Coastal councils and harbour authorities keep asking us for a remote control rescue lifebuoy, and they buy by tender, so each figure here will be checked. A lifeguard throws it off a beach or quay, steers it to someone in trouble and drives it back with them holding on. Plan on 2,000 a year. It should be a middle-priced product: cost matters, but not more than coming home.

One person carries and throws it, so keep it under 9 kg and inside a 1,100 x 750 x 180 mm rack space. We're offering 18 kg of reserve buoyancy, half an hour at cruising speed, 22.2 V nominal, 1,550 W at full throttle and IP68. It should do 3 m/s empty, tow a floating adult at 1.2 m/s and answer the handset 300 m out. It may land upside down, and I'd like it to drive whichever way up it floats. People will pull on the handhold with 500 N, lean on the top with 500 N and shove a drive unit sideways with 150 N. It gets dunked to 1.5 m, takes 30 g when thrown and gets dropped 1 m onto stones. Children will grab it, so nothing that turns may be within reach of their fingers, to ISO 13857. Lifeguards must be able to swap a damaged drive without opening the electronics.

We're a small water-safety shop and do the assembly ourselves, by hand. Our moulder runs only tools that open and shut in a straight line, with no slides, though we can finish parts in simple jigs. The handset and charger are bought separately, so leave those out.

# The design

The hard numbers are 18 kg of reserve buoyancy and under 9 kg of mass. If the craft weighs about 7.25 kg, it must displace 18 + 7.25 = 25.3 litres in fresh water. About 21 litres of that has to be hull. The other loads come from people: 500 N on the handhold, 500 N on top, 150 N on a drive.

**Where the casualty goes**

One pump on the centreline is the cheapest drive. For the thrust of two 102 mm impellers at the same jet speed it needs one of about 144 mm. Its jet then hits the person being towed, and it still needs a steering nozzle. I choose two pumps at the ends of two legs, 564 mm apart, with the casualty between the jets. Steering is the difference in thrust: one pump alone gives 67 N x 0.282 m = 19 N m, more with the other astern, and there is no rudder to snag.

The craft is a U, 1,000 mm long and 664 mm wide over the hull, with a 55 mm crossbar as the handhold and a 74 mm slot ahead of it for the fingers. A hollow shell would do until it is punctured; flooding 21 litres uses up more than the whole reserve. So the hull is moulded polypropylene bead foam. At 80 g/l it weighs 1.7 kg.

Foam alone cannot be the crossbar. 500 N in the middle of a 435 mm span gives 54 N m, and on a 55 mm round that is 3.3 MPa, more than such foam stands. A 12 mm glass-fibre rod inside sees 320 MPa even if it carries everything, which suits a pultruded rod, good for some 700 MPa. Each leg gets a 25 x 1.5 mm glass-fibre tube. 150 N on the nozzle, 260 mm behind the leg's end, puts 39 N m into it, or 64 MPa. A nylon anchor is glued and pinned on the tube, and the thruster slides over it, so its load spreads along the tube instead of pressing on the foam at the leg's end.

**Pumps that lie half out of the water**

I want 12 l/s through a 53 mm outlet of 2,200 mm². The jet leaves at 5.5 m/s and gives 1,025 x 0.012² / 0.0022 = 67 N a side. At 1.5 m/s about 49 N a side is left. Water and intake together take about 300 W; at 50% pump efficiency that is 600 W, or 1.5 N m at 3,750 rpm. A flooded 205 KV outrunner gives 0.047 N m/A, so 1.6 N m at 35 A. The margin is thin and hangs on that 50%, so the torque has to be measured; over 1.6 N m the impeller needs less pitch. The continuous rating, 1.1 N m at 24 A, covers cruising, about 0.9 N m at 330 W a motor. The impeller sits directly on the shaft. Two stainless ball bearings in the motor take the thrust, and a water-fed bush in the nozzle steadies the tail. The impellers are of opposite hand, with drive pins of different length, so the right impeller does not go over the left pin.

The trouble is the waterline. Empty, I estimate only about 15 mm of water over the pump axes, and the intake reaches 54 mm above them. It would suck air. Dropping the pumps 35 mm still leaves the top dry and makes the craft deeper. So the liner in each duct carries a hood that closes the deck half down to 3 mm below the axis. An O-ring seals it on the motor's fixed base. Five 18 mm ports in the duct's underside give back area: 2,790 mm² open in all, more than the outlet.

The hood costs me the upside-down case. A hood that swings round by its own weight would serve both ways up, but sand can jam it in the wrong one. I keep it fixed.

For fingers, the liner has guard rings with gaps under 6 mm, their outer face 20 mm from the blades, and combs with 3.9 mm slots behind the ports. Gaps of nearly 6 mm ask for 20 mm to the smooth turning hub too. A hub that covered more of the motor's bell, 25 mm tall, would come within 14 mm; so it is 19 mm tall and ends level with the blades, 20 mm inside, and a fixed shroud on the liner covers the rest of the bell. That costs no intake area.

Running astern, the outlet sucks, so a second ring guard lies on the nozzle's vanes, its outer face 26 mm behind the blades. The hub's tail is only about 10 mm from that face, so the four inner gaps are under 4 mm, which ask for only 2 mm. The two outer ones, under 6 mm, lie 23 mm from the hub. The five rings leave about 5,000 mm² open, over twice the outlet; against four rings with even gaps I estimate that they cost the pump 3 W.

**Getting heat out of a foam hull**

22.2 V means six lithium-ion cells in series. Three in parallel give 15 Ah, or 333 Wh. Half an hour then allows 660 W in all; full throttle at 1,550 W lasts about 13 minutes. At 70 A and an assumed 15 mΩ a cell, the pack turns 70² x 0.03 = 147 W into heat. Through 4.5 mm of plastic under the pack, 134 x 69 mm at 0.18 W/mK, that would need some 400 K. The sealed box in the bow therefore has a 3 mm aluminium floor, wetted from below. Cells, speed controllers and main switch all sit on it. A slotted aluminium pan, 14 mm deep, keeps stones off. The control board reads the pack's temperature and throttles back.

Thrown at 30 g, the 1.46 kg pack pulls with 430 N. Four posts and an aluminium strap hold its frames, about 107 N a post. The lid is ribbed, and a ring under the dome props it on that strap.

Each drive has its own 50 A fuse and 60 A controller. Three 4 mm² cores a side leave through a potted gland, lie one over the other in a groove in the deck and end in a sealed socket under the thruster's sleeve. The satellite receiver, compass, lamps and one antenna are under the dome; a second antenna on the box's wall serves when the craft is capsized. The off key cuts both drives without the processor.

**Made with straight-pull tools**

At 2,000 a year a foam tool pays, and so do small injection tools, the more so as most thruster parts run at 4,000. Housing, liner, nozzle, guard, box and lid are ASA for sun and sea; anchors and impellers are glass-filled nylon. Their long walls are drafted 0.6° or more, the foam's 1°. With no slides, the radial screw holes and keel ports are drilled in a jig. Heat plate and strap are laser-cut sheet, the strap bent once. Motors, pack, controllers, plugs, glands and seals are bought.

The rods are moulded in first, then the anchors go on. The box drops into the bow with its cables. Each thruster is built on the bench, plugged in, slid on and held by four screws; it comes off the same way with the box shut. The floor goes in from below, the battery from above, its plug last. A self-adhesive face sheet hides the lid screws and has to be renewed whenever the box is opened.

**Against the brief**

- Size: met as drawn, 1,000 x 680 x 151 mm over ducts, dome and pan against 1,100 x 750 x 180; to be checked again with the legs' added foam, which takes up all of the rack's spare height and some of its width.
- Mass: met on the estimate, 7.25 kg, or 7.75 kg with the legs' added foam, which leaves 1.25 kg for the righting bag; to be weighed. Denser foam costs 0.2 kg for every 10 g/l.
- Reserve buoyancy: not shown yet as a total: the sum gives just 18 kg with 80 g/l foam and no margin, since any extra weight comes straight off it, so it has to be measured with the legs' added foam; and the craft carries it level only if the load sits 285 mm from the nose. Missed at the crossbar: I estimate 11° of trim at 8 kg, and 10 kg stand it on end. A floating casualty should load it with about 5 kg. The legs need more foam, above the waterline so that it doesn't lift the pumps, until the crossbar carries 18 kg without upending. With the crossbar 147 mm behind the level point and the new foam some 480 mm behind the rising nose, I estimate 18 x 147 / 480 = 5.5 kg of lift, or 6 litres weighing 0.5 kg; the rack's height leaves room for only about 4.4 litres on top, 66 mm deep, so the legs must grow wider too, and their shape has to be worked out.
- 22.2 V and 1,550 W: met as a peak, 2 x 35 A x 22.2 V = 1,554 W; the continuous rating is 24 A, or 1,066 W, so how long the motors stand the peak has to be tested.
- Half an hour: to be tested; it holds if cruising takes under 660 W.
- 3 m/s empty: to be tested, and the least certain, since about 60 N of thrust is left there; if the hull's drag, measured on tow, is higher, it needs a finer bow or a faster jet. Towing at 1.2 m/s: to be tested.
- 300 m of radio reach: to be tested.
- Driving either way up: missed. Capsized and empty, most of the intake's open half is in the air. It drives again once a casualty's weight sinks it, but the heat plate is dry, so it soon throttles back. It needs a righting bag that inflates when it lands capsized; the bag's size has to be worked out and tried in the tank, and each use costs a gas cartridge.
- 500 N on the handhold: the rod holds; its ends bear only on foam, and 250 N on 12 x 33 mm is 0.6 MPa, about what crushes it. They need wider feet or a tie to the legs' tubes, then a test.
- 500 N on top, 150 N on a drive, 30 g: to be tested on whole assemblies.
- 1 m drop: to be tested. I estimate 40 J into the bow, and 50 J before the pan reaches the heat plate. A duct or the dome may take up to 7.25 x 9.81 x 1 = 71 J with no pan to dent; what they stand has to be worked out.
- IP68 and 1.5 m: to be tested. The box's O-rings are squeezed 23 to 24%.
- ISO 13857: met as drawn, for the blades and the smooth turning hub. Gaps of nearly 6 mm are 20 mm or more from both; where the hub is nearer, at the outlet, the gaps are under 4 mm. The intake has only 0.2 mm to spare, so the tolerances of motor and mouldings have to be added up, and blades and hub shortened by as much.
- Drive swap with the box shut: met, four screws and a plug.
- Price: not costed; parts, tools and assembly have to be priced before release.

The pumps also need a tank test for priming. The control board ramps the throttle up from standstill, or the intakes would draw the surface down.

The model that follows doesn't have the legs' added foam, the righting bag or the better hold for the crossbar rod's ends yet. All three hold up its release, since a casualty's life may depend on each.

design.py (build123d, millimetres) builds the pieces and their assembly, and ends with product, the parts list, where each made piece names the folder of its shop programs. Its other words: bodies: what moves as one, the first standing still; joins: how the copies of a body hold; joints: a tree, each at 0 in the pose drawn; cables: drawn only; order: each copy with the way it comes from, and how far; show: about six seconds of the product at work; yearly: how many are made in a year; spec: the ratings, loads, sizes and flows of such a product; drives: what moves each axis; tools: tool points with their payload; balances: it walks, flies, swims or balances. Part 1 of 3:

FILE: design.py
"""U-shaped remote-controlled lifebuoy: a foam hull, a sealed box in the bow and a ducted thruster on each leg.

It is drawn upright on its nozzles, deck toward -y. Hull and bow pieces are built lying flat (y toward the bow, z toward
the deck, heights from the hull's middle plane); thruster pieces are built upright, z = 0 at the outlet.
"""
from math import asin, atan2, cos, degrees, hypot, radians, sin, tan

from build123d import *


UP = (Align.CENTER, Align.CENTER, Align.MIN)
DOWN = (Align.CENTER, Align.CENTER, Align.MAX)
DRAFT = 0.6  # degrees, injection mouldings
FOAM_DRAFT = 1  # degrees
LEAN, FOAM_LEAN = tan(radians(DRAFT)), tan(radians(FOAM_DRAFT))
SIDES = (-1, 1)  # left, right

# Hull
LENGTH = 1000
BOW_R = 332
HULL_T = 100
DECK = HULL_T / 2
EDGE_R = 49
LEG_X = 282  # thruster axes
LEG_ARC_R = 3100  # the legs taper on their inner side
SLOT_Y, SLOT_R = 670, 102  # front edge and corners of the hand slot
BAR_Y, BAR_D, BAR_BLEND = 568, 55, 15
COVER_Y = 803
RESERVE_Y = 715  # a load here sinks it level
POCKET_GAP, POCKET_BLEND = 0.3, 4
GROOVE_W, GROOVE_LEDGE = 6.6, 46
GROOVE_KNOTS = ((272.5, 550), (243.5, 668), (135, 779.5), (112, 789))
CORE_D, CORE_PITCH, CORE_Z = 4.8, 5, 39.7  # a motor's three 4 mm2 cores lie one over the other in the groove; height of the middle one
GRIP_W = 4.7  # the groove under its ledge, narrower than the cores
GROOVE_DIP = (121, 170)  # x between which the cores sink to the gland
BOX_SQUEEZE = 0.8  # the foam is pressed by the box
NECK_R, NECK_NOTCH = 44.2, 25.3  # the leg's end inside its anchor, corners cut for the anchor's bosses
LEG_ROD_D, LEG_ROD_WALL, LEG_ROD, LEG_ROD_END = 25, 1.5, 500, 208  # a tube moulded into each leg carries the thruster
BAR_ROD_D, BAR_ROD = 12, 510  # stiffener moulded into the crossbar
ROD_ROOM, ROD_ROOM_W = 5, 15  # it lies between two blades of the mould, and its ends slide this far into their pockets as the foam shrinks
ROD_PIN_D = 6  # the mould's pins carry the rods from below
ROD_PINS = [(side * x, y) for side in SIDES for x, y in ((LEG_X, 690), (235, BAR_Y))]

# Thruster housing
SLEEVE_TOP, SLEEVE_END = 265, 197
SLEEVE_R, SLEEVE_BORE = 50, 47.6  # at the top
MOTOR_Z, CONE_R, FLOOR_T = 150, 27, 3.5
CONE_WALL = 3.3  # measured across the axis
DUCT_TOP, DUCT_EDGE, DUCT_END = 151, 75, 70.5
DUCT_R, DUCT_BORE, DUCT_LIP = 57, 54, 56  # at the top; the lip meets the nozzle
RIBS, RIB_T, RIB_END, RIB_BEVEL = 16, 4.2, 143.5, 0.3
RIB_KNEE, RIB_FOOT_R = 176, 50  # a rib leaves the cone at this height, and narrows to this radius in the duct
SLEEVE_SCREWS, SLEEVE_SCREW_Z = 4, 258
DUCT_SCREWS, DUCT_SCREW_Z = 6, 86
TAP_D, TAP_L, TAP_CLEAR, TAP_PILOT = 2.9, 9.5, 3.1, 2.4  # ST2.9 tapping screws
HOUSING_HOLE, ANCHOR_HOLE, NOZZLE_HOLE = 4.5, 11.5, 11.5  # depths from the housing's outside
KEY_W, KEY_H, KEY_TOP = 3, 3, 260  # keys that clock the sleeve and the nozzle, on the underside
LEAD_IN = 0.5
LAND_W, FIT_RELIEF = 8, 0.45  # spigots bear on a land at each screw and are relieved between
DRAIN_Z = 156.5  # lets the water out of the cone, on the underside
KEEL_PORTS, KEEL_PORT_D, KEEL_PORT_Z = 5, 18, 132  # more intake on the duct's underside, one port behind each of the deepest slots

# Anchor: the rigid cap on a leg's tube, over which the sleeve slides
ANCHOR_H, ANCHOR_WALL, ANCHOR_BOSS_R, BOSS_W, ANCHOR_PLAY = 14, 3, 39.5, 5.8, 0.08
ANCHOR_WEB, ANCHOR_END, ANCHOR_RIB = 2.5, 203, 2.8
ANCHOR_PIN_D, ANCHOR_PIN_L, ANCHOR_PIN_Z, GLUE_GAP = 4, 30, 216, 0.05

# Sealed plug and socket of a motor, under the sleeve
LINK_R, LINK_W, LINK_T, LINK_L, LINK_NOSE = 33, 24, 11, 18, 10
LINK_TOP, LINK_EARS, LINK_EAR_Z = 243, 22, 239.5
COIL_RISE = 14  # the motor's cores run this far ahead of an even helix, which eases their bends

# Duct liner with the hood and the finger guard
LINER_FOOT, LINER_TOP, LINER_WALL = 94.3, RIB_END - 0.3, 2
HOOD_EDGE = 3  # the hood shuts the duct from the deck side to this far under the axis
HOOD_SEAT_R, HOOD_SEAT_Z, HOOD_COLLAR_TOP, HOOD_BEAD = 29, 141, 145, 0.2  # an O-ring seals it on the motor's fixed base
GUARD_RINGS, GUARD_T, GUARD_H = (37.6, 44.9), 1.5, 6  # three gaps under 6, 20 ahead of the blades and the hub: ISO 13857, children too
COMB_SLOTS, COMB_SLOT, COMB_PITCH = 3, 3.9, 5.7  # a comb guards each keel port, with gaps under 4
COMB_FACE, COMB_LEAN = 51, 3  # its flat inner face: distance from the axis at the sill, and degrees that it leans in
SHROUD_BORE, SHROUD_END = 27.8, 124.5  # the innermost ring covers the motor's turning bell, down to the impeller's cup
CROWN_TOP, CROWN_SLOT = 146.7, 3.6  # notched for the ribs, but for a short one, which clocks the liner

# Nozzle
OUTLET_R, OUTLET_LAND, NOZZLE_WALL = 28.5, 2.5, 3
NOZZLE_TOP, NOZZLE_PLAY = 94, 0.12
VANE_T, VANE_TOP = 1.8, 79  # one vane behind each screw
VANE_BOSS_R = 46.8
HUB_R, HUB_WALL, HUB_TOP, HUB_END, TAIL_END, TAIL_R = 17, 2.2, 87, 47, 21, 5.2
BUSH_Z, BUSH_BORE, BUSH_D, BUSH_L, BUSH_FLANGE = 74, 6, 8, 10, 12
BUSH_RING_D, BUSH_RING_SEAT, BUSH_RING_DEPTH, BUSH_FLOAT = 2, 5.6, 2.6, 0.5  # the bush floats in an O-ring and follows the shaft

# Outlet guard: it lies on the nozzle's vanes
GRID_RINGS, GRID_T, GRID_H = (21.6, 27.1, 32.6, 38.1, 45.4), 1.8, 6  # four gaps under 4 near the turning hub, then two under 6, 26 behind the blades: ISO 13857, children too
GRID_TOP = VANE_TOP + GRID_H
SPOKE_T, SPOKE_END, SPOKE_TIP, SPOKE_PLAY = 2, 51.7, 53.7, 0.15  # a spoke between each two vanes; its tip lies in a notch of the nozzle, under the liner

# Motor: flooded outrunner, sizes from its mounting face
MOTOR_D, MOTOR_BASE, MOTOR_L = 54, 10, 46
MOTOR_PILOT, MOTOR_PCD, MOTOR_SCREW_L = 18, 30, 12  # 4 x M4
MOTOR_LEAD_R, MOTOR_LEAD_W, MOTOR_LEAD_T = 20, 16.6, 6.6  # potted outlet of the three cores
STATOR_D, STATOR_TOP, STATOR_L, TUBE_D, BELL_WALL = 44, 15, 21, 21, 2
BEARING_D, BEARING_W, BEARING_RACE = 16, 5, 10.6  # 688, stainless
BEARING_SEATS = (6, 38)  # lower faces
SHAFT_D, THREAD_END, SHAFT_END = 8, 73.5, 87  # M8 and a journal of 6
PIN_D, PIN_L, LEFT_PIN_L, PIN_DROP = 3, 12, 14, 49  # the right impeller does not go over the left pin
MOTOR_WASHER_T = 1

# Impeller
IMPELLER_Z = MOTOR_Z - MOTOR_L  # it bears on the motor's bell
IMPELLER_R, BLADES, BLADE_PITCH, BLADE_SPAN, BLADE_Z = 50.8, 3, 60, 100, 10
BLADE_ROOT, BLADE_TIP, BLADE_EDGE = 3.8, 2.2, 1.1
CUP_R, CUP_BORE, CUP_H, CUP_DRAFT = 30, 27.3, 19, 1.2  # the cup ends level with the blades, 20 behind the liner's guard
BOSS_L, BOSS_R, CUP_TAIL_R = 15, 8.8, 16
FLUSH_R, FLUSH_D = 12, 3.5

# Cover and box; an inset is measured inward from the cover's ellipse
COVER_A, COVER_B = 126, 88.5
LID_Z, LID_T, SHEET_T, SHEET_INSET = 41.5, 3.5, 1, 1.2
LID_TOP = LID_Z + LID_T
FLANGE_T, SKIRT_END, SKIRT_T = 4.3, 31.5, 2.4
BOX_WALL, WALL_TOP, WALL_FOOT = 3, 13.5, 15  # insets of the outer face
SEAL_INSET, SEAL_D, SEAL_W, SEAL_DEPTH = 12.5, 3, 4, 2.3
SKID_T, SKID_DEPTH, SKID_SLOPE, SKID_BEND = 2, 14, 33, 8  # a pan under the heat plate, its rim flush with the underside
SKID_W, SKID_RUN = 110, 86  # the pan's width, and the length between its round ends
SKID_SLOT_W, SKID_SLOT_L, SKID_SLOT_OUT, SKID_SLOTS, SKID_SLOT_TURN = 6, 24, 3, (12, 32), 32  # water slots run out into the rim, so no air stays under the plate
PLATE_T, PLATE_INSET = 3, 15.3  # heat plate
PLATE_Z = SKID_T - DECK
PLATE_TOP = PLATE_Z + PLATE_T
BOX_FLOOR, FLOOR_OPENING = 4.5, 28.5
FLOOR_SEAL_INSET, RING_D, RING_W, RING_DEPTH = 25.3, 2.5, 3.3, 1.9  # O-rings of floor, dome and hoods, and the grooves of the first two
RIM_SCREWS, LID_SCREW_INSET, FLOOR_SCREW_INSET, RIM_SCREW_L = 12, 6, 20.4, 10
INSERT_D, INSERT_L, INSERT_HOLE, INSERT_BOSS = 4, 6, 8, 8.8
M3_CLEAR, M3_SINK = 3.4, 6.8
LIP_T, LIP_H, LID_RIB_T, LID_RIB_TURNS = 2.2, 8, 2.6, (25, -15, -45, -65, -78)  # the lid's lip, and its ribs, which run out from the dome
COLLAR_BORE = 7  # the ring that props the lid passes round two strap screws

# Potted cable glands M20 x 1.5 and a vent M12 x 1.5, on two flats of the box
GLAND_ANGLE, GLAND_FLAT, GLAND_OFFSET = 15, 121.5, 15
GLAND_D, GLAND_S, GLAND_HEX, GLAND_Z = 20, 24, 7, 19  # thread, spanner size, height of the hexagon, height of the axis
VENT_D, VENT_S, VENT_HEX, VENT_Z = 12, 17, 6, -10  # above the waterline with either face up
GLAND_RING, GLAND_SQUEEZE, GLAND_NUT, GLAND_STUB, GLAND_PLAY = 1, 0.2, 4, 6, 0.2  # sealing ring as fitted, locknut, thread inside the box
SHAFT_L, SHAFT_W, SHAFT_DRAIN = 27, 30, 6  # shafts in the foam take the glands, air the vent and drain through the skid's rim

# Fittings on the cover, from its centre
DOME_Y, DOME_R, DOME_H = 23, 44, 42
DOME_INNER_R, DOME_CROWN = 40.4, 2.8
DOME_SCREWS, DOME_SCREW_R, DOME_SCREW_L, DOME_HOLE = 6, 34, 13, 17
DOME_SEAL_BORE = 82
SOCKET_Y, SOCKET_D, SOCKET_FLANGE, SOCKET_FLAT = -51.5, 13, 19.5, 5.6  # SP13 panel socket
CAP_D, CAP_SEAT, CAP_L = 18.6, 3, 14
SOCKET_Z = LID_TOP + GLAND_RING  # on its sealing ring
PAD_AT, PAD_W, PAD_L, KEY_PITCH = (100, 21), 19, 31, 12
PAD_T, KEY_RISE = 0.6, 0.3  # the keys stay below the face sheet
TAIL_AT = (97, 21)  # slot for the key pad's flat lead, potted, with 4 of the pad's adhesive all round
BEACON_R, BEACON_FLAT, BEACON_POST, BEACON_SCREW_R = 28, 20, 6, 23.5
HARNESS_Y = 31  # slot under the dome, from the dome's centre
STUB_AT, STUB_D, STUB_L, STUB_FOOT = (11.5, DOME_Y + 24.5), 7, 21, 4  # antenna in the dome
ANTENNA_TURN, ANTENNA_Z, ANTENNA_W, ANTENNA_L = 40, -12, 8, 40  # antenna on the box's wall, clear of the water when capsized

# Inside the box: heavy current aft, signals forward
CELL_D, CELL_L, CELL_PITCH, CELL_ROWS = 21.2, 70, 21.6, (6, 3)  # 21700, 6 in series, 3 side by side, each standing on the gap pad
PACK_Y, PACK_W, PACK_L, PACK_H, FRAME_T, FRAME_RIM = 11, 134, 69, 73, 9, 2
THERMAL_T, THERMAL_GAP, NICKEL_T = 1.5, 1.2, 0.2  # gap pad, free and fitted, and the welded strips that lie on it
CELL_Z = THERMAL_GAP + NICKEL_T
POST_L, POST_BORE, POST_SLEEVE = 70, 6.8, 9  # four posts pass between the cells, in sleeves of the frames
STRAP_Z = PLATE_TOP + PACK_H
STRAP_T, STRAP_W, STRAP_BEND, STRAP_CORNER, STRAP_WINDOW = 2, 100, 2, 4, (64, 32)
STRAP_AFT, STRAP_FORE, STRAP_FOOT = -22, PACK_Y + PACK_L / 2 + STRAP_BEND, -30  # its aft edge; inner face and lower edge of the leg that carries the board
BOARD_W, BOARD_L, BOARD_T, BOARD_HOLES, BOARD_POST, STANDOFF_D = 104, 54, 1.6, (86, 30), 5, 4.2
BOARD_Z = -7  # middle of the upright control board
ESC_X, ESC_Y, ESC_W, ESC_L, ESC_H, ESC_STUDS = 80, 4, 23, 32, 22, 41
ESC_PHASES, ESC_SIGNAL = [(x, -3) for x in (-6.5, 0, 6.5)], (0, 9)  # on its top
ESC_PLUS, ESC_MINUS = (7.5, 18.5), (-7.5, 12)  # x and height at which its potted leads leave the aft end
SWITCH_Y, SWITCH_W, SWITCH_L, SWITCH_H, SWITCH_STUDS = -40, 32, 31, 29, 43
POLE_X, POLE_D, POLE_L = 10, 5, 10  # the switch has an output and a minus stud on each side, M5
MINUS_Y, MINUS_H, FUSE_Y, FUSE_H = -29.5, 9, -48, 18  # their rows and the heights of their pads: bare plus and minus metal is 10 apart, or behind the barrier
BARRIER_Y, BARRIER_T, SPINE_W, SPINE_L, SIGNAL_Y = -38.5, 2, 8, 26, -52.5  # a wall between the rows; the potted leads leave the spine between the sides
FUSE_PITCH, FUSE_L, FUSE_W, FUSE_T, FUSE_BODY = 30, 41, 12, 0.8, 16  # MIDI: each bridges an output stud and a post of its own
HOLDER_X, HOLDER_D, HOLDER_BOLTS = POLE_X + FUSE_PITCH, 11, ((-5, 11), (5, 11))
RING_LUG_W, RING_LUG_T, RING_LUG_L, RING_LUG_HOLE = 9.5, 1.7, 23, 5.3  # tubular lug 6 mm2, M5
BARREL_D, BARREL_BORE, BARREL_L = 5.5, 3.8, 8
FEED_BEND_Y = -30  # the plus lugs point at the bend of their leads
LUG_T, LUG_W, TERMINAL_H = 3, 9, 6  # feet of the bought units
STUD_D, STUD_L, STUD_HOLE, STUD_DEPTH = 3, 8, 4.4, 2  # clinched into blind holes, so the plate stays whole
PROTECTION_W, PROTECTION_H = 108, 45  # on the pack's aft side
PLUG_X, PLUG_Z, PLUG_L, PLUG_NOSE, PLUG_POLES = -52, -8, 16, 8.5, 11  # XT90 pair, plugged from above, in line with the switch
LOOP_X, LOOP_TOP = 24, 29  # corner of the loop in its leads: 110 long, of which pulling the plug takes up 98
CHARGE_AT, DATA_AT = (43.5, 1), (16, 21)  # x and z of the protection board's small sockets
MAIN_D, FEED_D, CABLE_BEND = 6.4, 5.4, 3.1  # silicone leads of 10 and 6 mm2; bend radius in diameters
PORT_LEFT, PORT_POWER, PORT_BEACON, PORT_DOME, PORT_WALL, PORT_PACK, PORT_RIGHT, PORT_KEYS = 44, 33, 0, -11, -19, -27, -35.5, -45  # all sockets open upward on the control board's upper edge
PIN_PITCH = 1.25  # JST GH


# ---------------------------------------------------------------- places worked out from the sizes

def on_oval(inset):
    """Screw places round the cover."""
    turns = [radians(360 * k / RIM_SCREWS) for k in range(RIM_SCREWS)]
    return [((COVER_A - inset) * cos(t), (COVER_B - inset) * sin(t)) for t in turns]


def on_circle(radius, count, start):
    turns = [radians(start + 360 * k / count) for k in range(count)]
    return [(radius * cos(t), radius * sin(t)) for t in turns]


def grid(width, length):
    return [(x * width / 2, y * length / 2) for x in SIDES for y in SIDES]


def sleeve_r(z):
    return SLEEVE_R + (SLEEVE_TOP - z) * LEAN


def sleeve_bore(z):
    return SLEEVE_BORE - (SLEEVE_TOP - z) * LEAN


def duct_r(z):
    return DUCT_R + (DUCT_TOP - z) * LEAN


def duct_bore(z):
    return DUCT_BORE + (DUCT_TOP - z) * LEAN


def liner_r(z):
    return duct_bore(z) - NOZZLE_PLAY - FIT_RELIEF


def radial(radius, z, count, start):
    """Planes round a thruster, their z pointing outward."""
    return [Plane((x, y, z), x_dir=(0, 0, 1), z_dir=(x, y, 0)) for x, y in on_circle(radius, count, start)]


WALL_SLOPE = (WALL_FOOT - WALL_TOP) / (LID_Z - FLANGE_T - PLATE_TOP)


def inner_inset(z):
    return BOX_WALL + WALL_FOOT - WALL_SLOPE * (z - PLATE_TOP)


def gland_plane(side, z=GLAND_Z):
    """On a flat of the box's inner face, z pointing into the box."""
    reach, c, s = GLAND_FLAT - inner_inset(z), cos(radians(GLAND_ANGLE)), sin(radians(GLAND_ANGLE))
    at = (side * (reach * c + GLAND_OFFSET * s), GLAND_OFFSET * c - reach * s, z)
    return Plane(at, x_dir=(side * s, c, 0), z_dir=(-side * c, s, WALL_SLOPE))


def antenna_plane():
    """A chord of the box's inner face, z pointing into the box."""
    a, b = COVER_A - inner_inset(ANTENNA_Z) - 0.07, COVER_B - inner_inset(ANTENNA_Z) - 0.07
    c, s = cos(radians(ANTENNA_TURN)), sin(radians(ANTENNA_TURN))
    inward = Vector(-b * c, -a * s).normalized()
    return Plane((a * c, b * s, ANTENNA_Z), x_dir=(-a * s, b * c, 0), z_dir=inward + (0, 0, WALL_SLOPE))


VENT_PLANE = gland_plane(-1, VENT_Z)
BOARD_PLANE = Plane((0, STRAP_FORE, BOARD_Z), x_dir=(-1, 0, 0), z_dir=(0, 1, 0))  # inner face of the strap's leg
SHAFT_DRAINS = [tuple(gland_plane(side).offset(SHAFT_DRAIN / 2 + 1 - SHAFT_L / 2).origin)[:2] for side in SIDES]
LID_SCREWS = on_oval(LID_SCREW_INSET)
FLOOR_SCREWS = on_oval(FLOOR_SCREW_INSET)
DOME_BOSSES = on_circle(DOME_SCREW_R, DOME_SCREWS, 0)
BEACON_HOLES = on_circle(BEACON_SCREW_R, 3, -90)
MOTOR_HOLES = on_circle(MOTOR_PCD / 2, 4, 45)
LINK_SCREWS = [(side * LINK_EARS / 2, -LINK_R) for side in SIDES]
PACK_HOLES = grid(4 * CELL_PITCH, CELL_PITCH)
POSTS = [(x, PACK_Y + y) for x, y in PACK_HOLES]
CONTROLLERS = [(side * ESC_X, ESC_Y) for side in SIDES]
HOLDERS = [(side * HOLDER_X, FUSE_Y) for side in SIDES]
OUTPUTS, MINUS_POLES = ([(side * POLE_X, y) for side in SIDES] for y in (FUSE_Y, MINUS_Y))
SWITCH_POLES = [(x, y - SWITCH_Y, z) for places, z in ((OUTPUTS, FUSE_H), (MINUS_POLES, MINUS_H)) for x, y in places]
UNIT_BOLTS = [*[(x, y + side * ESC_STUDS / 2) for x, y in CONTROLLERS for side in SIDES], *[(side * SWITCH_STUDS / 2, SWITCH_Y) for side in SIDES],
              *[(x + dx, y + dy) for x, y in HOLDERS for dx, dy in HOLDER_BOLTS]]
PLUS_LUGS = [Pos(x, y, PLATE_TOP + FUSE_H + FUSE_T) * Rot(0, 0, degrees(atan2(FEED_BEND_Y - y, unit + ESC_PLUS[0] - x))) for (x, y), (unit, _) in zip(HOLDERS, CONTROLLERS)]
MINUS_LUGS = [Pos(x, y, PLATE_TOP + MINUS_H) * Rot(0, 0, 0 if x > 0 else 180) for x, y in MINUS_POLES]
SKID_SLOT_PLACES = [Rot(0, 0, half) * place * Pos(0, SKID_W / 2 + SKID_SLOT_OUT - SKID_SLOT_L / 2) for half in (0, 180) for side in SIDES
                    for place in (*[Pos(side * x, 0) for x in SKID_SLOTS], Pos(side * SKID_RUN / 2, 0) * Rot(0, 0, -side * SKID_SLOT_TURN))]
STUDS = POSTS + UNIT_BOLTS
CELLS = [((i - (CELL_ROWS[0] - 1) / 2) * CELL_PITCH, (k - (CELL_ROWS[1] - 1) / 2) * CELL_PITCH) for i in range(CELL_ROWS[0]) for k in range(CELL_ROWS[1])]
STRIPS = [(2 * k * CELL_PITCH, 0) for k in (-1, 0, 1)]
SLEEVE_SCREW_PLANES = radial(sleeve_r(SLEEVE_SCREW_Z - 3), SLEEVE_SCREW_Z, SLEEVE_SCREWS, 45)
DUCT_SCREW_PLANES = radial(duct_r(DUCT_SCREW_Z - 3), DUCT_SCREW_Z, DUCT_SCREWS, 90)
CONE_SLOPE = (sleeve_r(SLEEVE_END) - CONE_R) / (SLEEVE_END - MOTOR_Z)
HOUSING_HOLES = SLEEVE_SCREW_PLANES + DUCT_SCREW_PLANES + radial(CONE_R + (DRAIN_Z - MOTOR_Z) * CONE_SLOPE, DRAIN_Z, 1, 90)
RIB_PITCH = 360 / RIBS
RIB_PLACES = [Rot(0, 0, (k + 0.5) * RIB_PITCH) for k in range(RIBS)]
KEEL_START = 90 - RIB_PITCH * (KEEL_PORTS - 1) / 2
KEEL_PLACES = [Rot(0, 0, KEEL_START + k * RIB_PITCH) for k in range(KEEL_PORTS)]
KEEL_PORT_PLANES = radial(duct_r(KEEL_PORT_Z), KEEL_PORT_Z, RIBS, KEEL_START)[:KEEL_PORTS]
COMB_SILL = KEEL_PORT_Z - KEEL_PORT_D / 2
COMB_PLANE = Plane((COMB_FACE, 0, COMB_SILL), z_dir=(1, 0, tan(radians(COMB_LEAN))))
ANCHOR_Z = SLEEVE_TOP - ANCHOR_H
ANCHOR_HUB_R = LEG_ROD_D / 2 + GLUE_GAP + ANCHOR_WALL
ANCHOR_PIN_PLANE = Plane((ANCHOR_HUB_R, 0, ANCHOR_PIN_Z), z_dir=(1, 0, 0))
CORE_ROOM = 1.5 * CORE_PITCH  # from the middle core to the groove's floor


# ---------------------------------------------------------------- shared sketches and bodies

def turned(*points):
    """A body of revolution about z, from (radius, z) points."""
    with BuildPart() as body:
        with BuildSketch(Plane.XZ):
            with BuildLine():
                Polyline(*points, close=True)
            make_face()
        revolve(axis=Axis.Z)
    return body.part


def oval(inset, z=0, flats=0):
    """The cover's ellipse; cut square to the two glands where flats gives their distance."""
    with BuildSketch(Plane.XY.offset(z)) as outline:
        Ellipse(COVER_A - inset, COVER_B - inset)
        if flats:
            with Locations(Rot(0, 0, -GLAND_ANGLE), Rot(0, 0, 180 + GLAND_ANGLE)), Locations((flats - inset, 0)):
                Rectangle(20, 100, align=(Align.MIN, Align.CENTER), mode=Mode.SUBTRACT)
    return outline.sketch


def oval_body(low, high, flats=0):
    """A drafted oval between two (inset, z) levels."""
    with BuildPart() as body:
        loft([oval(*low, flats), oval(*high, flats)], ruled=True)
    return body.part


def pack_outline(inset=0):
    with BuildSketch() as outline:
        RectangleRounded(PACK_W - 2 * inset, PACK_L - 2 * inset, PACK_L / 2 - CELL_PITCH - inset)
    return outline.sketch


def strip_outline(gap=0):
    with BuildSketch() as outline:
        RectangleRounded(2 * CELL_PITCH - 4 + 2 * gap, CELL_ROWS[1] * CELL_PITCH - 4 + 2 * gap, CELL_PITCH / 2 - 2 + gap)
    return outline.sketch


def pad_outline(gap=0):
    with BuildSketch() as outline:
        Rectangle(PAD_W + 2 * gap, PAD_L + 2 * gap)
        fillet(outline.vertices().group_by(Axis.Y)[-1], PAD_W / 2 - 0.5 + gap)
        fillet(outline.vertices().group_by(Axis.Y)[0], 1.5 + gap)
    return outline.sketch


def hexagon(flats, z, height):
    with BuildPart() as body:
        with Locations((0, 0, z)):
            Cylinder(0.59 * flats, height, align=UP)
        chamfer(body.edges().filter_by(GeomType.CIRCLE), 0.07 * flats)
        with BuildSketch(Plane.XY.offset(z)):
            RegularPolygon(flats / 2, 6, major_radius=False)
        extrude(amount=height, mode=Mode.INTERSECT)
    return body.part


# ---------------------------------------------------------------- hull

def groove_path():
    """Middle line of the right cable groove, from the leg's end to the box."""
    with BuildLine() as path:
        run = Line((LEG_X, ANCHOR_Z - 5), (LEG_X, SLEEVE_TOP + 15))
        for knot in GROOVE_KNOTS:
            run = TangentArc(run @ 1, knot, tangent=run % 1)
    return path.wire()


def slit(width, floor):
    """A drafted cut along the right groove."""
    with BuildPart() as cut:
        with BuildSketch(Plane.XZ.offset(5 - ANCHOR_Z)):
            with Locations((LEG_X, floor)):
                Trapezoid(width + 4 * FOAM_LEAN, DECK + 2 - floor, 90 - FOAM_DRAFT, rotation=180, align=(Align.CENTER, Align.MAX))
        sweep(path=groove_path())
    return cut.part


def groove():
    """Along the leg its narrow part grips the cores; at the box it is wide to the bottom, so that they drop in with the gland."""
    floor, at_gland, at_socket = CORE_Z - CORE_ROOM, GLAND_Z - CORE_ROOM - 0.3, LINK_R - CORE_ROOM
    with BuildPart() as mouth:
        add(slit(GROOVE_W, at_gland))
        with BuildSketch(Plane.XZ):
            Polygon((GROOVE_DIP[0] + 12, at_gland), (GROOVE_DIP[0] + 12, 0), (BOW_R, 0), (BOW_R, GROOVE_LEDGE), (GROOVE_DIP[1] + 6, GROOVE_LEDGE),
                    (GROOVE_DIP[1] - 4, floor - 1), align=None)
        extrude(amount=LENGTH, dir=(0, 1, 0), mode=Mode.SUBTRACT)
    with BuildPart() as grip:
        add(slit(GRIP_W, at_socket))
        with BuildSketch(Plane.YZ):  # it sinks toward the motor's socket
            Polygon((ANCHOR_Z, at_socket), (ANCHOR_Z, 0), (LENGTH, 0), (LENGTH, floor), (SLEEVE_TOP + 3, floor), align=None)
        extrude(amount=LENGTH, dir=(1, 0, 0), mode=Mode.SUBTRACT)
    return mouth.part + grip.part


def leg_end():
    """The neck that keys the anchor, about the thruster's axis."""
    with BuildPart() as end:
        with BuildSketch(Plane.XZ.offset(-ANCHOR_Z)):
            Circle(NECK_R)
            for x, z in grid(2, 2):
                corners = [(NECK_NOTCH, NECK_NOTCH), (DECK, NECK_NOTCH), (NECK_NOTCH - 0.5, DECK)][::int(x * z)]
                Polygon(*[(x * u, z * v) for u, v in corners], align=None, mode=Mode.SUBTRACT)
        extrude(amount=-ANCHOR_H - 4)
        with BuildSketch(Plane.YZ):  # drafted end
            low, high = ANCHOR_Z + 0.02, ANCHOR_Z + DECK * FOAM_LEAN
            Polygon((low, 0), (high, -DECK), (SLEEVE_TOP + 5, -DECK), (SLEEVE_TOP + 5, DECK), (high, DECK), align=None)
        extrude(amount=DECK, both=True, mode=Mode.INTERSECT)
    return end.part


def gland_shafts():
    """From the cover's seat down to the skid's rim."""
    with BuildPart() as shafts:
        with BuildSketch(Plane.XY.offset(PLATE_Z - 1)):
            for side in SIDES:
                with Locations((gland_plane(side).origin.X, gland_plane(side).origin.Y)):
                    RectangleRounded(SHAFT_L, SHAFT_W, 4, rotation=-side * GLAND_ANGLE)
        extrude(amount=SKIRT_END + 2 - PLATE_Z, taper=-FOAM_DRAFT)
    return shafts.part


def make_hull():
    """Expanded polypropylene foam, without the grain of its beads"""
    inner, corner_y = LEG_X - HULL_T / 2, SLOT_Y - SLOT_R
    turn = asin((corner_y - SLEEVE_TOP) / (LEG_ARC_R - SLOT_R))
    knee = (inner - LEG_ARC_R * (1 - cos(turn)), SLEEVE_TOP + LEG_ARC_R * sin(turn))
    corner_x = knee[0] - SLOT_R * cos(turn)
    with BuildPart() as hull:
        with BuildSketch():
            with BuildLine():
                for side in SIDES:
                    Polyline((side * BOW_R, LENGTH - BOW_R), (side * BOW_R, SLEEVE_TOP), (side * inner, SLEEVE_TOP))
                    RadiusArc((side * inner, SLEEVE_TOP), (side * knee[0], knee[1]), -side * LEG_ARC_R)
                    RadiusArc((side * knee[0], knee[1]), (side * corner_x, SLOT_Y), -side * SLOT_R)
                Line((-corner_x, SLOT_Y), (corner_x, SLOT_Y))
                CenterArc((0, LENGTH - BOW_R), BOW_R, 0, 180)
            make_face()
        extrude(amount=DECK, both=True)
        fillet([e for e in hull.edges() if abs(e.center().Z) > DECK - 1 and e.center().Y > SLEEVE_TOP + 1], EDGE_R)

        with Locations((0, BAR_Y, 0)):  # crossbar, blended into the legs
            Cylinder(BAR_D / 2, 2 * LEG_X, rotation=(0, 90, 0))
        fillet([e for e in hull.edges() if abs(hypot((e @ 0.5).Y - BAR_Y, (e @ 0.5).Z) - BAR_D / 2) < 0.01 and abs((e @ 0.5).X) > corner_x], BAR_BLEND)

        mouth = POCKET_GAP + (DECK + 1 - SKIRT_END) * FOAM_LEAN
        with Locations((0, COVER_Y, 0)):  # seat of the cover
            add(oval_body((-POCKET_GAP, SKIRT_END + BOX_SQUEEZE), (-mouth, DECK + 1)), mode=Mode.SUBTRACT)
        fillet([e for e in hull.edges(Select.LAST) if (e @ 0.5).Z > LID_TOP
                and abs(hypot((e @ 0.5).X / (COVER_A + mouth), ((e @ 0.5).Y - COVER_Y) / (COVER_B + mouth)) - 1) < 0.01], POCKET_BLEND)
        with Locations((0, COVER_Y, 0)):  # well for box and heat plate, and recess for the skid's rim
            add(oval_body((WALL_FOOT, PLATE_Z - 1), (WALL_TOP - POCKET_GAP, SKIRT_END + 1)), mode=Mode.SUBTRACT)
            add(oval_body((-POCKET_GAP - 0.2, -DECK - 1), (-POCKET_GAP, PLATE_Z)), mode=Mode.SUBTRACT)
            add(gland_shafts(), mode=Mode.SUBTRACT)

        with BuildSketch(Plane.YZ):  # drafted shoulders for the sleeves
            far = SLEEVE_TOP + HULL_T * FOAM_LEAN
            Polygon((SLEEVE_TOP + 0.02, 0), (far, HULL_T), (ANCHOR_Z, HULL_T), (ANCHOR_Z, -HULL_T), (far, -HULL_T), align=None)
        extrude(amount=LENGTH, both=True, mode=Mode.SUBTRACT)
        with Locations(*[(side * LEG_X, 0, 0) for side in SIDES]):
            add(leg_end())
        right = groove()
        add([right, right.mirror(Plane.YZ)], mode=Mode.SUBTRACT)

        add(stiffeners(), mode=Mode.SUBTRACT)
        with Locations(*ROD_PINS):
            Cone(ROD_PIN_D / 2 + DECK * FOAM_LEAN, ROD_PIN_D / 2, DECK + 1, align=DOWN, mode=Mode.SUBTRACT)
        with BuildSketch(Plane.XY.offset(BAR_ROD_D / 2 + 1)):  # room at the ends of the crossbar's rod
            with Locations(*[(side * BAR_ROD / 2, BAR_Y) for side in SIDES]):
                RectangleRounded(2 * ROD_ROOM, ROD_ROOM_W, 1)
        extrude(amount=-DECK - BAR_ROD_D, taper=-FOAM_DRAFT, mode=Mode.SUBTRACT)
    return hull.part


def make_rod(d, length):
    with BuildPart() as rod:
        Cylinder(d / 2, length, align=UP)
    return rod.part


def make_leg_rod():
    """A tube, plugged at its forward end; the anchor's hub shuts the other."""
    with BuildPart() as tube:
        Cylinder(LEG_ROD_D / 2, LEG_ROD, align=UP)
        Cylinder(LEG_ROD_D / 2 - LEG_ROD_WALL, LEG_ROD - 5, align=UP, mode=Mode.SUBTRACT)
        with Locations((0, 0, ANCHOR_PIN_Z - LEG_ROD_END)):  # drilled through the anchor's hub, once the foam has shrunk
            Cylinder(ANCHOR_PIN_D / 2 + GLUE_GAP, 2 * LEG_ROD_D, rotation=(0, 90, 0), mode=Mode.SUBTRACT)
    return tube.part


LEG_ROD_PLACES = [Pos(side * LEG_X, LEG_ROD_END, 0) * Rot(-90, 0, 0) for side in SIDES]
BAR_ROD_PLACE = Pos(-BAR_ROD / 2, BAR_Y, 0) * Rot(0, 90, 0)


def stiffeners():
    """The room that the three rods take in the hull."""
    return [*[place * make_rod(LEG_ROD_D, LEG_ROD) for place in LEG_ROD_PLACES], BAR_ROD_PLACE * make_rod(BAR_ROD_D, BAR_ROD)]


# ---------------------------------------------------------------- thruster

def radial_holes(planes, diameter, depth):
    """Holes drilled inward after moulding, each ending in the drill's point."""
    hole = turned((0, 1), (diameter / 2, 1), (diameter / 2, -depth), (0, -depth - 0.3 * diameter))
    return [plane.location * hole for plane in planes]


def lands(count, start, span, z, height):
    """Strips round a thruster, one at each screw."""
    with BuildPart() as strips:
        with BuildSketch(Plane.XY.offset(z)):
            with PolarLocations(SLEEVE_R, count, start, span):
                Rectangle(20, LAND_W)
        extrude(amount=height, taper=DRAFT)
    return strips.part


def make_anchor(drilled=True):
    """Glued and pinned on the leg's tube. The sleeve bears on its ring and on the shoes of its four ribs, so that the tube, not the foam, holds the thruster.."""
    land = lambda z: sleeve_bore(z) - ANCHOR_PLAY
    under, floor, seat = ANCHOR_Z - ANCHOR_WEB, ANCHOR_END + ANCHOR_WEB, LEG_ROD_D / 2 + GLUE_GAP
    wall, lean = land(ANCHOR_Z) - FIT_RELIEF - ANCHOR_WALL, (under - ANCHOR_END) * LEAN
    with BuildPart() as anchor:
        add(turned((0, ANCHOR_END), (ANCHOR_HUB_R - lean, ANCHOR_END), (ANCHOR_HUB_R, under - 1), (ANCHOR_HUB_R + 1, under), (land(under) - FIT_RELIEF - 1, under),
                   (land(ANCHOR_Z) - FIT_RELIEF, ANCHOR_Z), (land(SLEEVE_TOP) - FIT_RELIEF, SLEEVE_TOP), (wall + 1, SLEEVE_TOP), (wall + 0.15, SLEEVE_TOP - 2), (wall, ANCHOR_Z),
                   (seat + lean + LEAD_IN, ANCHOR_Z), (seat + lean, ANCHOR_Z - 1), (seat, floor), (0, floor)))
        with BuildPart(mode=Mode.PRIVATE) as shoes:
            with BuildSketch(Plane.XY.offset(SLEEVE_TOP)):
                with PolarLocations(SLEEVE_R, SLEEVE_SCREWS, 45):
                    Rectangle(20, LAND_W + 2)
            extrude(amount=ANCHOR_END - SLEEVE_TOP, taper=DRAFT)
            add(turned((wall + 0.9, ANCHOR_END), (land(ANCHOR_END) - 1, ANCHOR_END), (land(ANCHOR_END + 2), ANCHOR_END + 2), (land(SLEEVE_TOP), SLEEVE_TOP),
                       (wall + 2, SLEEVE_TOP), (wall + 0.3, under + 1)), mode=Mode.INTERSECT)
        add(shoes.part)
        with BuildSketch(Plane.XY.offset(under)):  # ribs
            with PolarLocations((seat + wall) / 2 + 1.3, SLEEVE_SCREWS, 45):
                Rectangle(wall - seat + 0.8, ANCHOR_RIB)
        extrude(amount=ANCHOR_END - under, taper=DRAFT)
        with BuildSketch(Plane.XY.offset(ANCHOR_Z)):  # bosses of the sleeve screws
            with PolarLocations((ANCHOR_BOSS_R + wall + 1) / 2, SLEEVE_SCREWS, 45):
                Rectangle(wall + 1 - ANCHOR_BOSS_R, BOSS_W + 0.3)
        extrude(amount=ANCHOR_H - 2.5, taper=DRAFT)
        with Locations((0, 0, LINK_EAR_Z)), Locations(*LINK_SCREWS):  # bosses of the motor's socket
            Cone(BOSS_W / 2, BOSS_W / 2 + 0.1, under - LINK_EAR_Z, align=UP)
            Cone(TAP_PILOT / 2 + 0.03, TAP_PILOT / 2 - 0.07, under - LINK_EAR_Z, align=UP, mode=Mode.SUBTRACT)
        with BuildSketch(Plane.XY.offset(SLEEVE_TOP)):  # slits for the cores and the sleeve's key
            with Locations((0, CORE_ROOM + 0.5 - LINK_R)):
                RectangleRounded(CORE_D + 1.2, SLEEVE_R, 2, align=(Align.CENTER, Align.MAX))
            with Locations((0, wall - 0.5)):
                Rectangle(KEY_W - 0.1, SLEEVE_R, align=(Align.CENTER, Align.MIN))
        extrude(amount=under - SLEEVE_TOP, taper=-DRAFT, mode=Mode.SUBTRACT)
        if drilled:
            add(radial_holes(SLEEVE_SCREW_PLANES, TAP_PILOT, ANCHOR_HOLE), mode=Mode.SUBTRACT)
            add(radial_holes([ANCHOR_PIN_PLANE], ANCHOR_PIN_D + 2 * GLUE_GAP, 2 * ANCHOR_HUB_R + 1), mode=Mode.SUBTRACT)
    return anchor.part


def shut_off_r(z):
    """Radius of the cone, from the sleeve's end to the duct's mouth, on which the ribs are thickest."""
    return sleeve_r(SLEEVE_END) + (DUCT_BORE - sleeve_r(SLEEVE_END)) * (SLEEVE_END - z) / (SLEEVE_END - DUCT_TOP)


def intake_rib(end=RIB_END):
    """One rib along +x, its outer edge bevelled on both sides."""
    foot = sleeve_r(SLEEVE_END)
    with BuildPart() as rib:
        for z in (RIB_END - 1, SLEEVE_END + 1):
            half, ridge = RIB_T / 2 - (SLEEVE_END - z) * LEAN, shut_off_r(z)
            edge = half - 4 * RIB_BEVEL
            with BuildSketch(Plane.XY.offset(z)):
                Polygon((20, -half), (ridge, -half), (ridge + 4, -edge), (ridge + 4, edge), (ridge, half), (20, half), align=None)
        loft(ruled=True)
        knee = CONE_R + (RIB_KNEE - MOTOR_Z) * CONE_SLOPE
        add(turned((knee - 1, RIB_KNEE), (knee + 0.2, RIB_KNEE - 0.5), (RIB_FOOT_R, end), (DUCT_BORE + 1, end), (DUCT_BORE + 1, DUCT_TOP - 1), (DUCT_R - 0.1, DUCT_TOP - 0.2),
                   (foot - 0.1, SLEEVE_END), (foot - 1.5, SLEEVE_END)), mode=Mode.INTERSECT)
    return rib.part

def make_housing(drilled=True):
    """Sleeve, motor cone, intake ribs and duct in one moulding."""
    foot, mouth = sleeve_r(SLEEVE_END), duct_bore(DUCT_END)
    with BuildPart() as housing:
        add(turned((0, MOTOR_Z), (CONE_R, MOTOR_Z), (foot, SLEEVE_END), (SLEEVE_R, SLEEVE_TOP), (SLEEVE_BORE + LEAD_IN, SLEEVE_TOP),
                   (sleeve_bore(SLEEVE_TOP - 1), SLEEVE_TOP - 1), (sleeve_bore(SLEEVE_END), SLEEVE_END),
                   (CONE_R - CONE_WALL + FLOOR_T * CONE_SLOPE, MOTOR_Z + FLOOR_T), (0, MOTOR_Z + FLOOR_T)))
        with Locations(*RIB_PLACES[1:]):
            add(intake_rib())
        with Locations(RIB_PLACES[0]):  # it ends over the liner's crown
            add(intake_rib(RIB_END + CROWN_TOP - LINER_TOP))
        add(turned((DUCT_BORE, DUCT_TOP), (duct_bore(DUCT_END + 1), DUCT_END + 1), (mouth + 0.3, DUCT_END), (DUCT_LIP, DUCT_END), (duct_r(DUCT_EDGE), DUCT_EDGE), (DUCT_R, DUCT_TOP)))
        with BuildSketch(Plane.XY.offset(SLEEVE_END - 7)):  # key inside the sleeve
            with Locations((0, sleeve_bore(SLEEVE_END) - KEY_H + 0.2)):
                Rectangle(KEY_W + 1, KEY_H + 2, align=(Align.CENTER, Align.MIN))
        key = extrude(amount=KEY_TOP - SLEEVE_END + 7, taper=DRAFT, mode=Mode.PRIVATE)
        add(key & turned((0, MOTOR_Z), (CONE_R - 1, MOTOR_Z), (foot - 1, SLEEVE_END), (SLEEVE_R - 1, SLEEVE_TOP), (0, SLEEVE_TOP)))
        with Locations((0, DUCT_LIP, DUCT_END)):  # notch for the nozzle's key
            Box(KEY_W + 0.3, 8, 2 * KEY_H, mode=Mode.SUBTRACT)
        with Locations((0, 0, MOTOR_Z)):  # motor face: pilot and 4 x M4 on 30
            for places, d in (([(0, 0)], MOTOR_PILOT + 0.1), (MOTOR_HOLES, 4.4)):
                with Locations(*places):
                    Cone(d / 2, d / 2 + 0.07, FLOOR_T + 0.5, align=UP, mode=Mode.SUBTRACT)
        with BuildSketch(Plane.XY.offset(MOTOR_Z)):  # way for the motor's cores
            with Locations((0, -MOTOR_LEAD_R)):
                SlotOverall(MOTOR_LEAD_W + 0.4, MOTOR_LEAD_T + 0.4)
        extrude(amount=FLOOR_T + 0.5, taper=-1, mode=Mode.SUBTRACT)
        if drilled:
            add(radial_holes(HOUSING_HOLES, TAP_CLEAR, HOUSING_HOLE), mode=Mode.SUBTRACT)
            add(radial_holes(KEEL_PORT_PLANES, KEEL_PORT_D, HOUSING_HOLE), mode=Mode.SUBTRACT)
    return housing.part


def comb_slots():
    """Through the liner's wall behind each keel port, and open at its top."""
    with BuildPart() as slots:
        with BuildSketch(Plane.XY.offset(LINER_TOP)), Locations((COMB_FACE, 0)), GridLocations(0, COMB_PITCH, 1, COMB_SLOTS):
            Rectangle(4 * LINER_WALL, COMB_SLOT)
        extrude(amount=COMB_SILL - LINER_TOP, taper=DRAFT)
        split(bisect_by=COMB_PLANE)
    return [place * slot for place in KEEL_PLACES for slot in slots.solids()]


def make_liner():
    """Wear ring round the impeller, shut in between the ribs and the nozzle. Ahead of the blades a hood shuts its deck half, which stands
    out of the water, against air."""
    foot, top, collar = liner_r(LINER_FOOT), liner_r(LINER_TOP), HOOD_SEAT_R + LINER_WALL
    half, under, wall, ring_top, keel = GUARD_T / 2, LINER_TOP - GUARD_H, top - LINER_WALL / 2, HOOD_SEAT_Z + RING_D, (Align.CENTER, Align.MIN)
    with BuildPart() as liner:
        add(turned((foot - LINER_WALL, LINER_FOOT), (foot, LINER_FOOT), (top, LINER_TOP), (top - LINER_WALL, LINER_TOP)))
        add(turned((foot - 1, LINER_FOOT), (foot + FIT_RELIEF, LINER_FOOT), (liner_r(under) + FIT_RELIEF, under), (top - 1, LINER_TOP - 1)) & lands(DUCT_SCREWS, 90, 360, LINER_FOOT, LINER_TOP))
        with BuildPart(mode=Mode.PRIVATE) as flat:  # the wall is flat inside, and thicker, at each comb
            with Locations((0, 0, COMB_SILL)):
                Cylinder(wall, LINER_TOP - COMB_SILL, rotation=(0, 0, 180), align=UP)
            split(bisect_by=COMB_PLANE)
        with Locations(*KEEL_PLACES):
            add(flat.part)
        add(comb_slots(), mode=Mode.SUBTRACT)
        # shroud, and the collar with the seat of the O-ring, which a bead keeps in
        add(turned((SHROUD_BORE + 0.2, SHROUD_END), (SHROUD_BORE + GUARD_T - 0.2, SHROUD_END), (SHROUD_BORE + GUARD_T, under), (collar - 0.05, HOOD_SEAT_Z - 1), (collar, LINER_TOP),
                   (collar - 0.05, HOOD_COLLAR_TOP), (HOOD_SEAT_R + LEAD_IN, HOOD_COLLAR_TOP), (HOOD_SEAT_R - HOOD_BEAD, ring_top + 0.3), (HOOD_SEAT_R, ring_top - 0.3),
                   (HOOD_SEAT_R, HOOD_SEAT_Z), (SHROUD_BORE, HOOD_SEAT_Z)))
        with BuildSketch(Plane.XY.offset(LINER_TOP)):  # hood
            Circle(wall)
            Circle(collar - 1, mode=Mode.SUBTRACT)
            with Locations((0, HOOD_EDGE)):
                Rectangle(2 * top, top, align=keel, mode=Mode.SUBTRACT)
        extrude(amount=-LINER_WALL, taper=1)
        fillet(liner.edges().filter_by(GeomType.CIRCLE).filter_by_position(Axis.Z, LINER_TOP - LINER_WALL - 0.1, LINER_TOP - LINER_WALL + 0.1), LINER_WALL / 2)
        with BuildSketch(Plane.XY.offset(LINER_TOP)):  # the guard's rings end under the hood
            for r in GUARD_RINGS[::-1]:
                Circle(r + half)
                Circle(r - half, mode=Mode.SUBTRACT)
            with Locations((0, HOOD_EDGE - LINER_WALL)):
                Rectangle(2 * top, top, align=keel, mode=Mode.INTERSECT)
        extrude(amount=-GUARD_H, taper=1)
        with BuildSketch(Plane.XY.offset(LINER_TOP)):  # spokes, each in the lee of a rib, and ties to the combs' teeth
            with PolarLocations(collar - 1, RIBS // 2, RIB_PITCH / 2, 180):
                Rectangle(wall - collar + 1, GUARD_T, align=(Align.MIN, Align.CENTER))
            with Locations(*KEEL_PLACES), Locations((GUARD_RINGS[-1], 0)), GridLocations(0, COMB_PITCH, 1, COMB_SLOTS - 1):
                Rectangle(wall - GUARD_RINGS[-1], GUARD_T, align=(Align.MIN, Align.CENTER))
        extrude(amount=1 - GUARD_H, taper=1)
        with BuildPart(mode=Mode.PRIVATE) as crown:  # it goes home only with the hood on the deck side; else the liner holds the nozzle open
            add(turned((top - LINER_WALL, LINER_TOP), (top, LINER_TOP), (top - 0.2, CROWN_TOP), (top - LINER_WALL + 0.2, CROWN_TOP)))
            with BuildSketch(Plane.YZ.offset(top - 2 * LINER_WALL), mode=Mode.PRIVATE) as notch:
                slot, flare = CROWN_SLOT / 2, CROWN_TOP - 2
                Polygon((slot, LINER_TOP), (slot + 0.05, flare), (slot + 2.5, CROWN_TOP), (-slot - 2.5, CROWN_TOP), (-slot - 0.05, flare), (-slot, LINER_TOP), align=None)
            with Locations(*RIB_PLACES[1:]):
                add(extrude(notch.sketch, amount=3 * LINER_WALL, mode=Mode.PRIVATE), mode=Mode.SUBTRACT)
            with Locations(*KEEL_PLACES), Locations((top, 0)):  # the combs stay open at the top
                Box(4 * LINER_WALL, top * radians(RIB_PITCH), CROWN_TOP, align=UP, mode=Mode.SUBTRACT)
        add(crown.part)
    return liner.part


NOZZLE_SLOPE = (DUCT_LIP - OUTLET_R) / DUCT_END


def nozzle_bore(z):
    return OUTLET_R - NOZZLE_WALL + NOZZLE_SLOPE * z


VANE_EDGE = ((HUB_R - 1, HUB_END + 6), (nozzle_bore(OUTLET_LAND) + 0.3, 0.4))  # trailing edge, from the hub to the outlet


def vane():
    """One guide vane along +x, with the boss for a screw at its outer end."""
    wall, hub = duct_bore(DUCT_END) - 1.5, HUB_R - 1
    with BuildPart() as blade:
        with BuildSketch():
            Rectangle(2 * DUCT_R, VANE_T + 2 * VANE_TOP * LEAN, align=(Align.MIN, Align.CENTER))
        extrude(amount=VANE_TOP, taper=DRAFT)
        with BuildSketch(Plane.XY.offset(HUB_END)):
            with Locations((VANE_BOSS_R, 0)):
                RectangleRounded(20, BOSS_W + 2 * (DUCT_SCREW_Z - HUB_END) * LEAN, 1.5, align=(Align.MIN, Align.CENTER))
        extrude(amount=NOZZLE_TOP - 2 - HUB_END, taper=DRAFT)
        add(turned(*VANE_EDGE, (wall, DUCT_END - 2), (wall, NOZZLE_TOP), (hub, NOZZLE_TOP)), mode=Mode.INTERSECT)
    return blade.part


def make_nozzle(drilled=True):
    spigot, knee = duct_bore(DUCT_END) - NOZZLE_PLAY - FIT_RELIEF, DUCT_END - 3
    rim, rim_bore = spigot - (NOZZLE_TOP - DUCT_END) * LEAN, nozzle_bore(knee) + (NOZZLE_TOP - knee) * LEAN
    hub_lean, passage, seat, seat_z = (HUB_TOP - HUB_END) * LEAN, BUSH_D / 2 + BUSH_FLOAT, BUSH_RING_SEAT, BUSH_Z - BUSH_RING_DEPTH
    with BuildPart() as nozzle:
        add(turned((nozzle_bore(OUTLET_LAND), OUTLET_LAND), (nozzle_bore(OUTLET_LAND), 0), (OUTLET_R, 0), (DUCT_LIP, DUCT_END), (spigot, DUCT_END), (rim, NOZZLE_TOP - 1), (rim - LEAD_IN, NOZZLE_TOP),
                   (rim_bore + 1, NOZZLE_TOP), (rim_bore, NOZZLE_TOP - 2), (nozzle_bore(knee), knee)))
        add(turned((spigot - 1, DUCT_END), (spigot + FIT_RELIEF, DUCT_END), (rim + FIT_RELIEF, NOZZLE_TOP - 3), (rim - 1, NOZZLE_TOP - 0.5)) & lands(DUCT_SCREWS, 90, 360, DUCT_END, NOZZLE_TOP))
        with PolarLocations(0, DUCT_SCREWS, 90):
            add(vane())
        # hub and tail cone, with the bush's seat and a passage that waters it
        add(turned((passage - 1.5, TAIL_END), (TAIL_R, TAIL_END), (HUB_R + hub_lean, HUB_END), (HUB_R, HUB_TOP), (HUB_R - HUB_WALL, HUB_TOP),
                   (HUB_R - HUB_WALL - hub_lean, HUB_END + 1), (seat + 3.4, TAIL_END + 14), (seat + 2.3, TAIL_END + 14), (seat + 1.8, BUSH_Z), (seat + 0.2, BUSH_Z), (seat, BUSH_Z - LEAD_IN),
                   (seat, seat_z), (passage + 0.1, seat_z), (passage - 0.3, TAIL_END + 14)))
        with Locations((0, spigot - 1, DUCT_END)):  # key
            Box(KEY_W, DUCT_LIP - spigot + 0.9, KEY_H - 0.2, align=(Align.CENTER, Align.MIN, Align.MIN))
        with BuildSketch(Plane.YZ.offset(SPOKE_END - 1), mode=Mode.PRIVATE) as notch:  # for the outlet guard's spokes
            slot, floor, flare = SPOKE_T / 2 + SPOKE_PLAY, GRID_TOP - 2 * SPOKE_PLAY, NOZZLE_TOP - 1.5
            Polygon((slot, floor), (slot + 0.1, flare), (slot + 1, NOZZLE_TOP + 0.5), (-slot - 1, NOZZLE_TOP + 0.5), (-slot - 0.1, flare), (-slot, floor), align=None)
        with PolarLocations(0, DUCT_SCREWS):
            add(extrude(notch.sketch, amount=2 * NOZZLE_WALL, mode=Mode.PRIVATE), mode=Mode.SUBTRACT)
        if drilled:
            add(radial_holes(DUCT_SCREW_PLANES, TAP_PILOT, NOZZLE_HOLE), mode=Mode.SUBTRACT)
    return nozzle.part


def make_outlet_guard():
    """Screens the impeller from the outlet, which sucks when it runs astern. Shut in between the vanes and the liner.."""
    half, root = GRID_T / 2, GRID_RINGS[0]
    with BuildPart() as guard:
        for r in GRID_RINGS:
            add(turned((r - half + 0.1, VANE_TOP), (r + half - 0.1, VANE_TOP), (r + half, GRID_TOP), (r - half, GRID_TOP)))
        for start, end, height in ((root, SPOKE_END, -GRID_H), (GRID_RINGS[-1], SPOKE_TIP, NOZZLE_TOP - GRID_TOP)):  # spokes and their tips
            with BuildSketch(Plane.XY.offset(GRID_TOP)):
                with PolarLocations((start + end) / 2, DUCT_SCREWS):
                    Rectangle(end - start, SPOKE_T)
            extrude(amount=height, taper=1)
    return guard.part


BLADE_STATIONS = [BLADE_SPAN * (k / 6 - 0.5) for k in range(7)]  # degrees round the hub


def blade_height(angle):
    return BLADE_Z + BLADE_PITCH * angle / 360


def blade():
    """A right-handed blade about +x, thin at its edges and swept back at its tip."""
    with BuildPart() as wing:
        for angle in BLADE_STATIONS:
            full = 1 - (2 * angle / BLADE_SPAN) ** 2
            root, tip = ((BLADE_EDGE + (t - BLADE_EDGE) * full) / 2 for t in (BLADE_ROOT, BLADE_TIP))
            with BuildSketch(Plane.XZ.rotated((0, 0, angle))):
                with Locations((0, blade_height(angle))):
                    Polygon((CUP_R - 1.5, -root), (IMPELLER_R + 1, -tip), (IMPELLER_R + 1, tip), (CUP_R - 1.5, root), align=None)
        loft()
        with BuildSketch():
            with BuildLine():
                rim = CenterArc((0, 0), IMPELLER_R, 1 - BLADE_SPAN / 2, BLADE_SPAN - 6)
                Polyline(rim @ 0, (0, 0), Vector(CUP_R, 0).rotate(Axis.Z, BLADE_SPAN / 2 - 1), rim @ 1)
            make_face()
            fillet(vertices().sort_by(Axis.Y)[-1], 16)
            fillet(vertices().sort_by(Axis.Y)[0], 4)
        extrude(amount=CUP_H, mode=Mode.INTERSECT)
    return wing.part


def above_blades():
    """All that lies ahead of the blades' middle surfaces, which ramps join from blade to blade."""
    pitch, edge = 360 / BLADES, BLADE_SPAN / 2
    high, low = blade_height(edge), blade_height(-edge)
    ramp = [(edge + (pitch - BLADE_SPAN) * k / 4, high + (low - high) * k / 4) for k in range(5)]
    sectors = []
    for stations in ([(angle, blade_height(angle)) for angle in BLADE_STATIONS], ramp):
        with BuildPart() as sector:
            for angle, z in stations:
                with BuildSketch(Plane.XZ.rotated((0, 0, angle))):
                    with Locations((CUP_R - 2, z)):
                        Rectangle(2 * IMPELLER_R, 4 * CUP_H, align=Align.MIN)
            loft()
        sectors += [Rot(0, 0, k * pitch) * sector.part for k in range(BLADES)]
    return sectors[0].fuse(*sectors[1:])


def make_impeller(left=False):
    """Its cup goes over the motor's bell; z = 0 is the face that bears on the bell."""
    bore, slot, flare = SHAFT_D / 2 + 0.04, PIN_DROP - MOTOR_L + PIN_D / 2 + 0.3, CUP_H * tan(radians(CUP_DRAFT))
    with BuildPart() as impeller:
        add(turned((bore, -BOSS_L), (CUP_TAIL_R, -BOSS_L), (CUP_R, -1), (CUP_R + flare, CUP_H), (CUP_BORE + CUP_H * LEAN + LEAD_IN, CUP_H), (CUP_BORE + CUP_H * LEAN, CUP_H - 1),
                   (CUP_BORE, 0), (CUP_TAIL_R - 1, 3 - BOSS_L), (BOSS_R + 0.2, 3 - BOSS_L), (BOSS_R, 0), (bore + LEAD_IN, 0), (bore + 0.14, -1)))
        # ahead of the blades the cup is drafted the other way
        add(above_blades() - turned((0, 0), (CUP_R - 0.1, 0), (CUP_R - 0.1 - 5 * flare, 5 * CUP_H), (0, 5 * CUP_H)), mode=Mode.SUBTRACT)
        with BuildSketch():  # pocket that shuts the drive pin in
            Rectangle((LEFT_PIN_L if left else PIN_L) + 0.6, PIN_D + 0.3)
        extrude(amount=-slot, taper=DRAFT, mode=Mode.SUBTRACT)
        with Locations((0, 0, -BOSS_L)), PolarLocations(FLUSH_R, BLADES, 180 / BLADES):  # pumped water flows back through the windings; the cup drains
            Cylinder(FLUSH_D / 2, 3, align=UP, mode=Mode.SUBTRACT)
        with PolarLocations(0, BLADES):
            add(blade())
        if left:
            mirror(about=Plane.XZ, mode=Mode.REPLACE)
    return impeller.part


def make_impeller_left():
    return make_impeller(left=True)


def make_impeller_right():
    return make_impeller()


def make_motor_base():
    tube, seat, (upper, lower) = TUBE_D / 2, BEARING_D / 2, BEARING_SEATS
    r, pilot = MOTOR_D / 2, MOTOR_PILOT / 2
    with BuildPart() as base:
        add(turned((seat, 2), (pilot - LEAD_IN, 2), (pilot, 2 - LEAD_IN), (pilot, 0), (r - 1, 0), (r, -1), (r, -MOTOR_BASE), (tube, -MOTOR_BASE), (tube, -lower), (seat, -lower),
                   (seat, BEARING_W - lower), (seat - 1, BEARING_W - lower), (seat - 1, -upper), (seat, -upper)))
        with BuildSketch():
            with Locations((0, -MOTOR_LEAD_R)):
                SlotOverall(MOTOR_LEAD_W, MOTOR_LEAD_T)
        extrude(amount=FLOOR_T)
        with Locations(*MOTOR_HOLES):
            Cylinder(2, MOTOR_BASE - 0.5, align=DOWN, mode=Mode.SUBTRACT)
    return base.part


def make_motor_stator():
    """Twelve wound teeth."""
    with BuildPart() as stator:
        with BuildSketch(Plane.XY.offset(-STATOR_TOP)):
            Circle(STATOR_D / 2)
            Circle(STATOR_D / 2 - 1.5, mode=Mode.SUBTRACT)
            with PolarLocations(STATOR_D / 2, 12, 15):
                Rectangle(6, 2, mode=Mode.SUBTRACT)
            Circle(TUBE_D / 2 + 3)
            Circle(TUBE_D / 2, mode=Mode.SUBTRACT)
        extrude(amount=-STATOR_L)
        with BuildSketch(Plane.YZ.offset(TUBE_D / 2 + 2.5), mode=Mode.PRIVATE) as winding:
            with Locations((0, -STATOR_TOP - STATOR_L / 2)):
                SlotOverall(STATOR_L + 7, 6.4, rotation=90)
        coil = extrude(winding.sketch, amount=(STATOR_D - TUBE_D) / 2 - 3.6, mode=Mode.PRIVATE)
        with PolarLocations(0, 12):
            add(coil)
    return stator.part
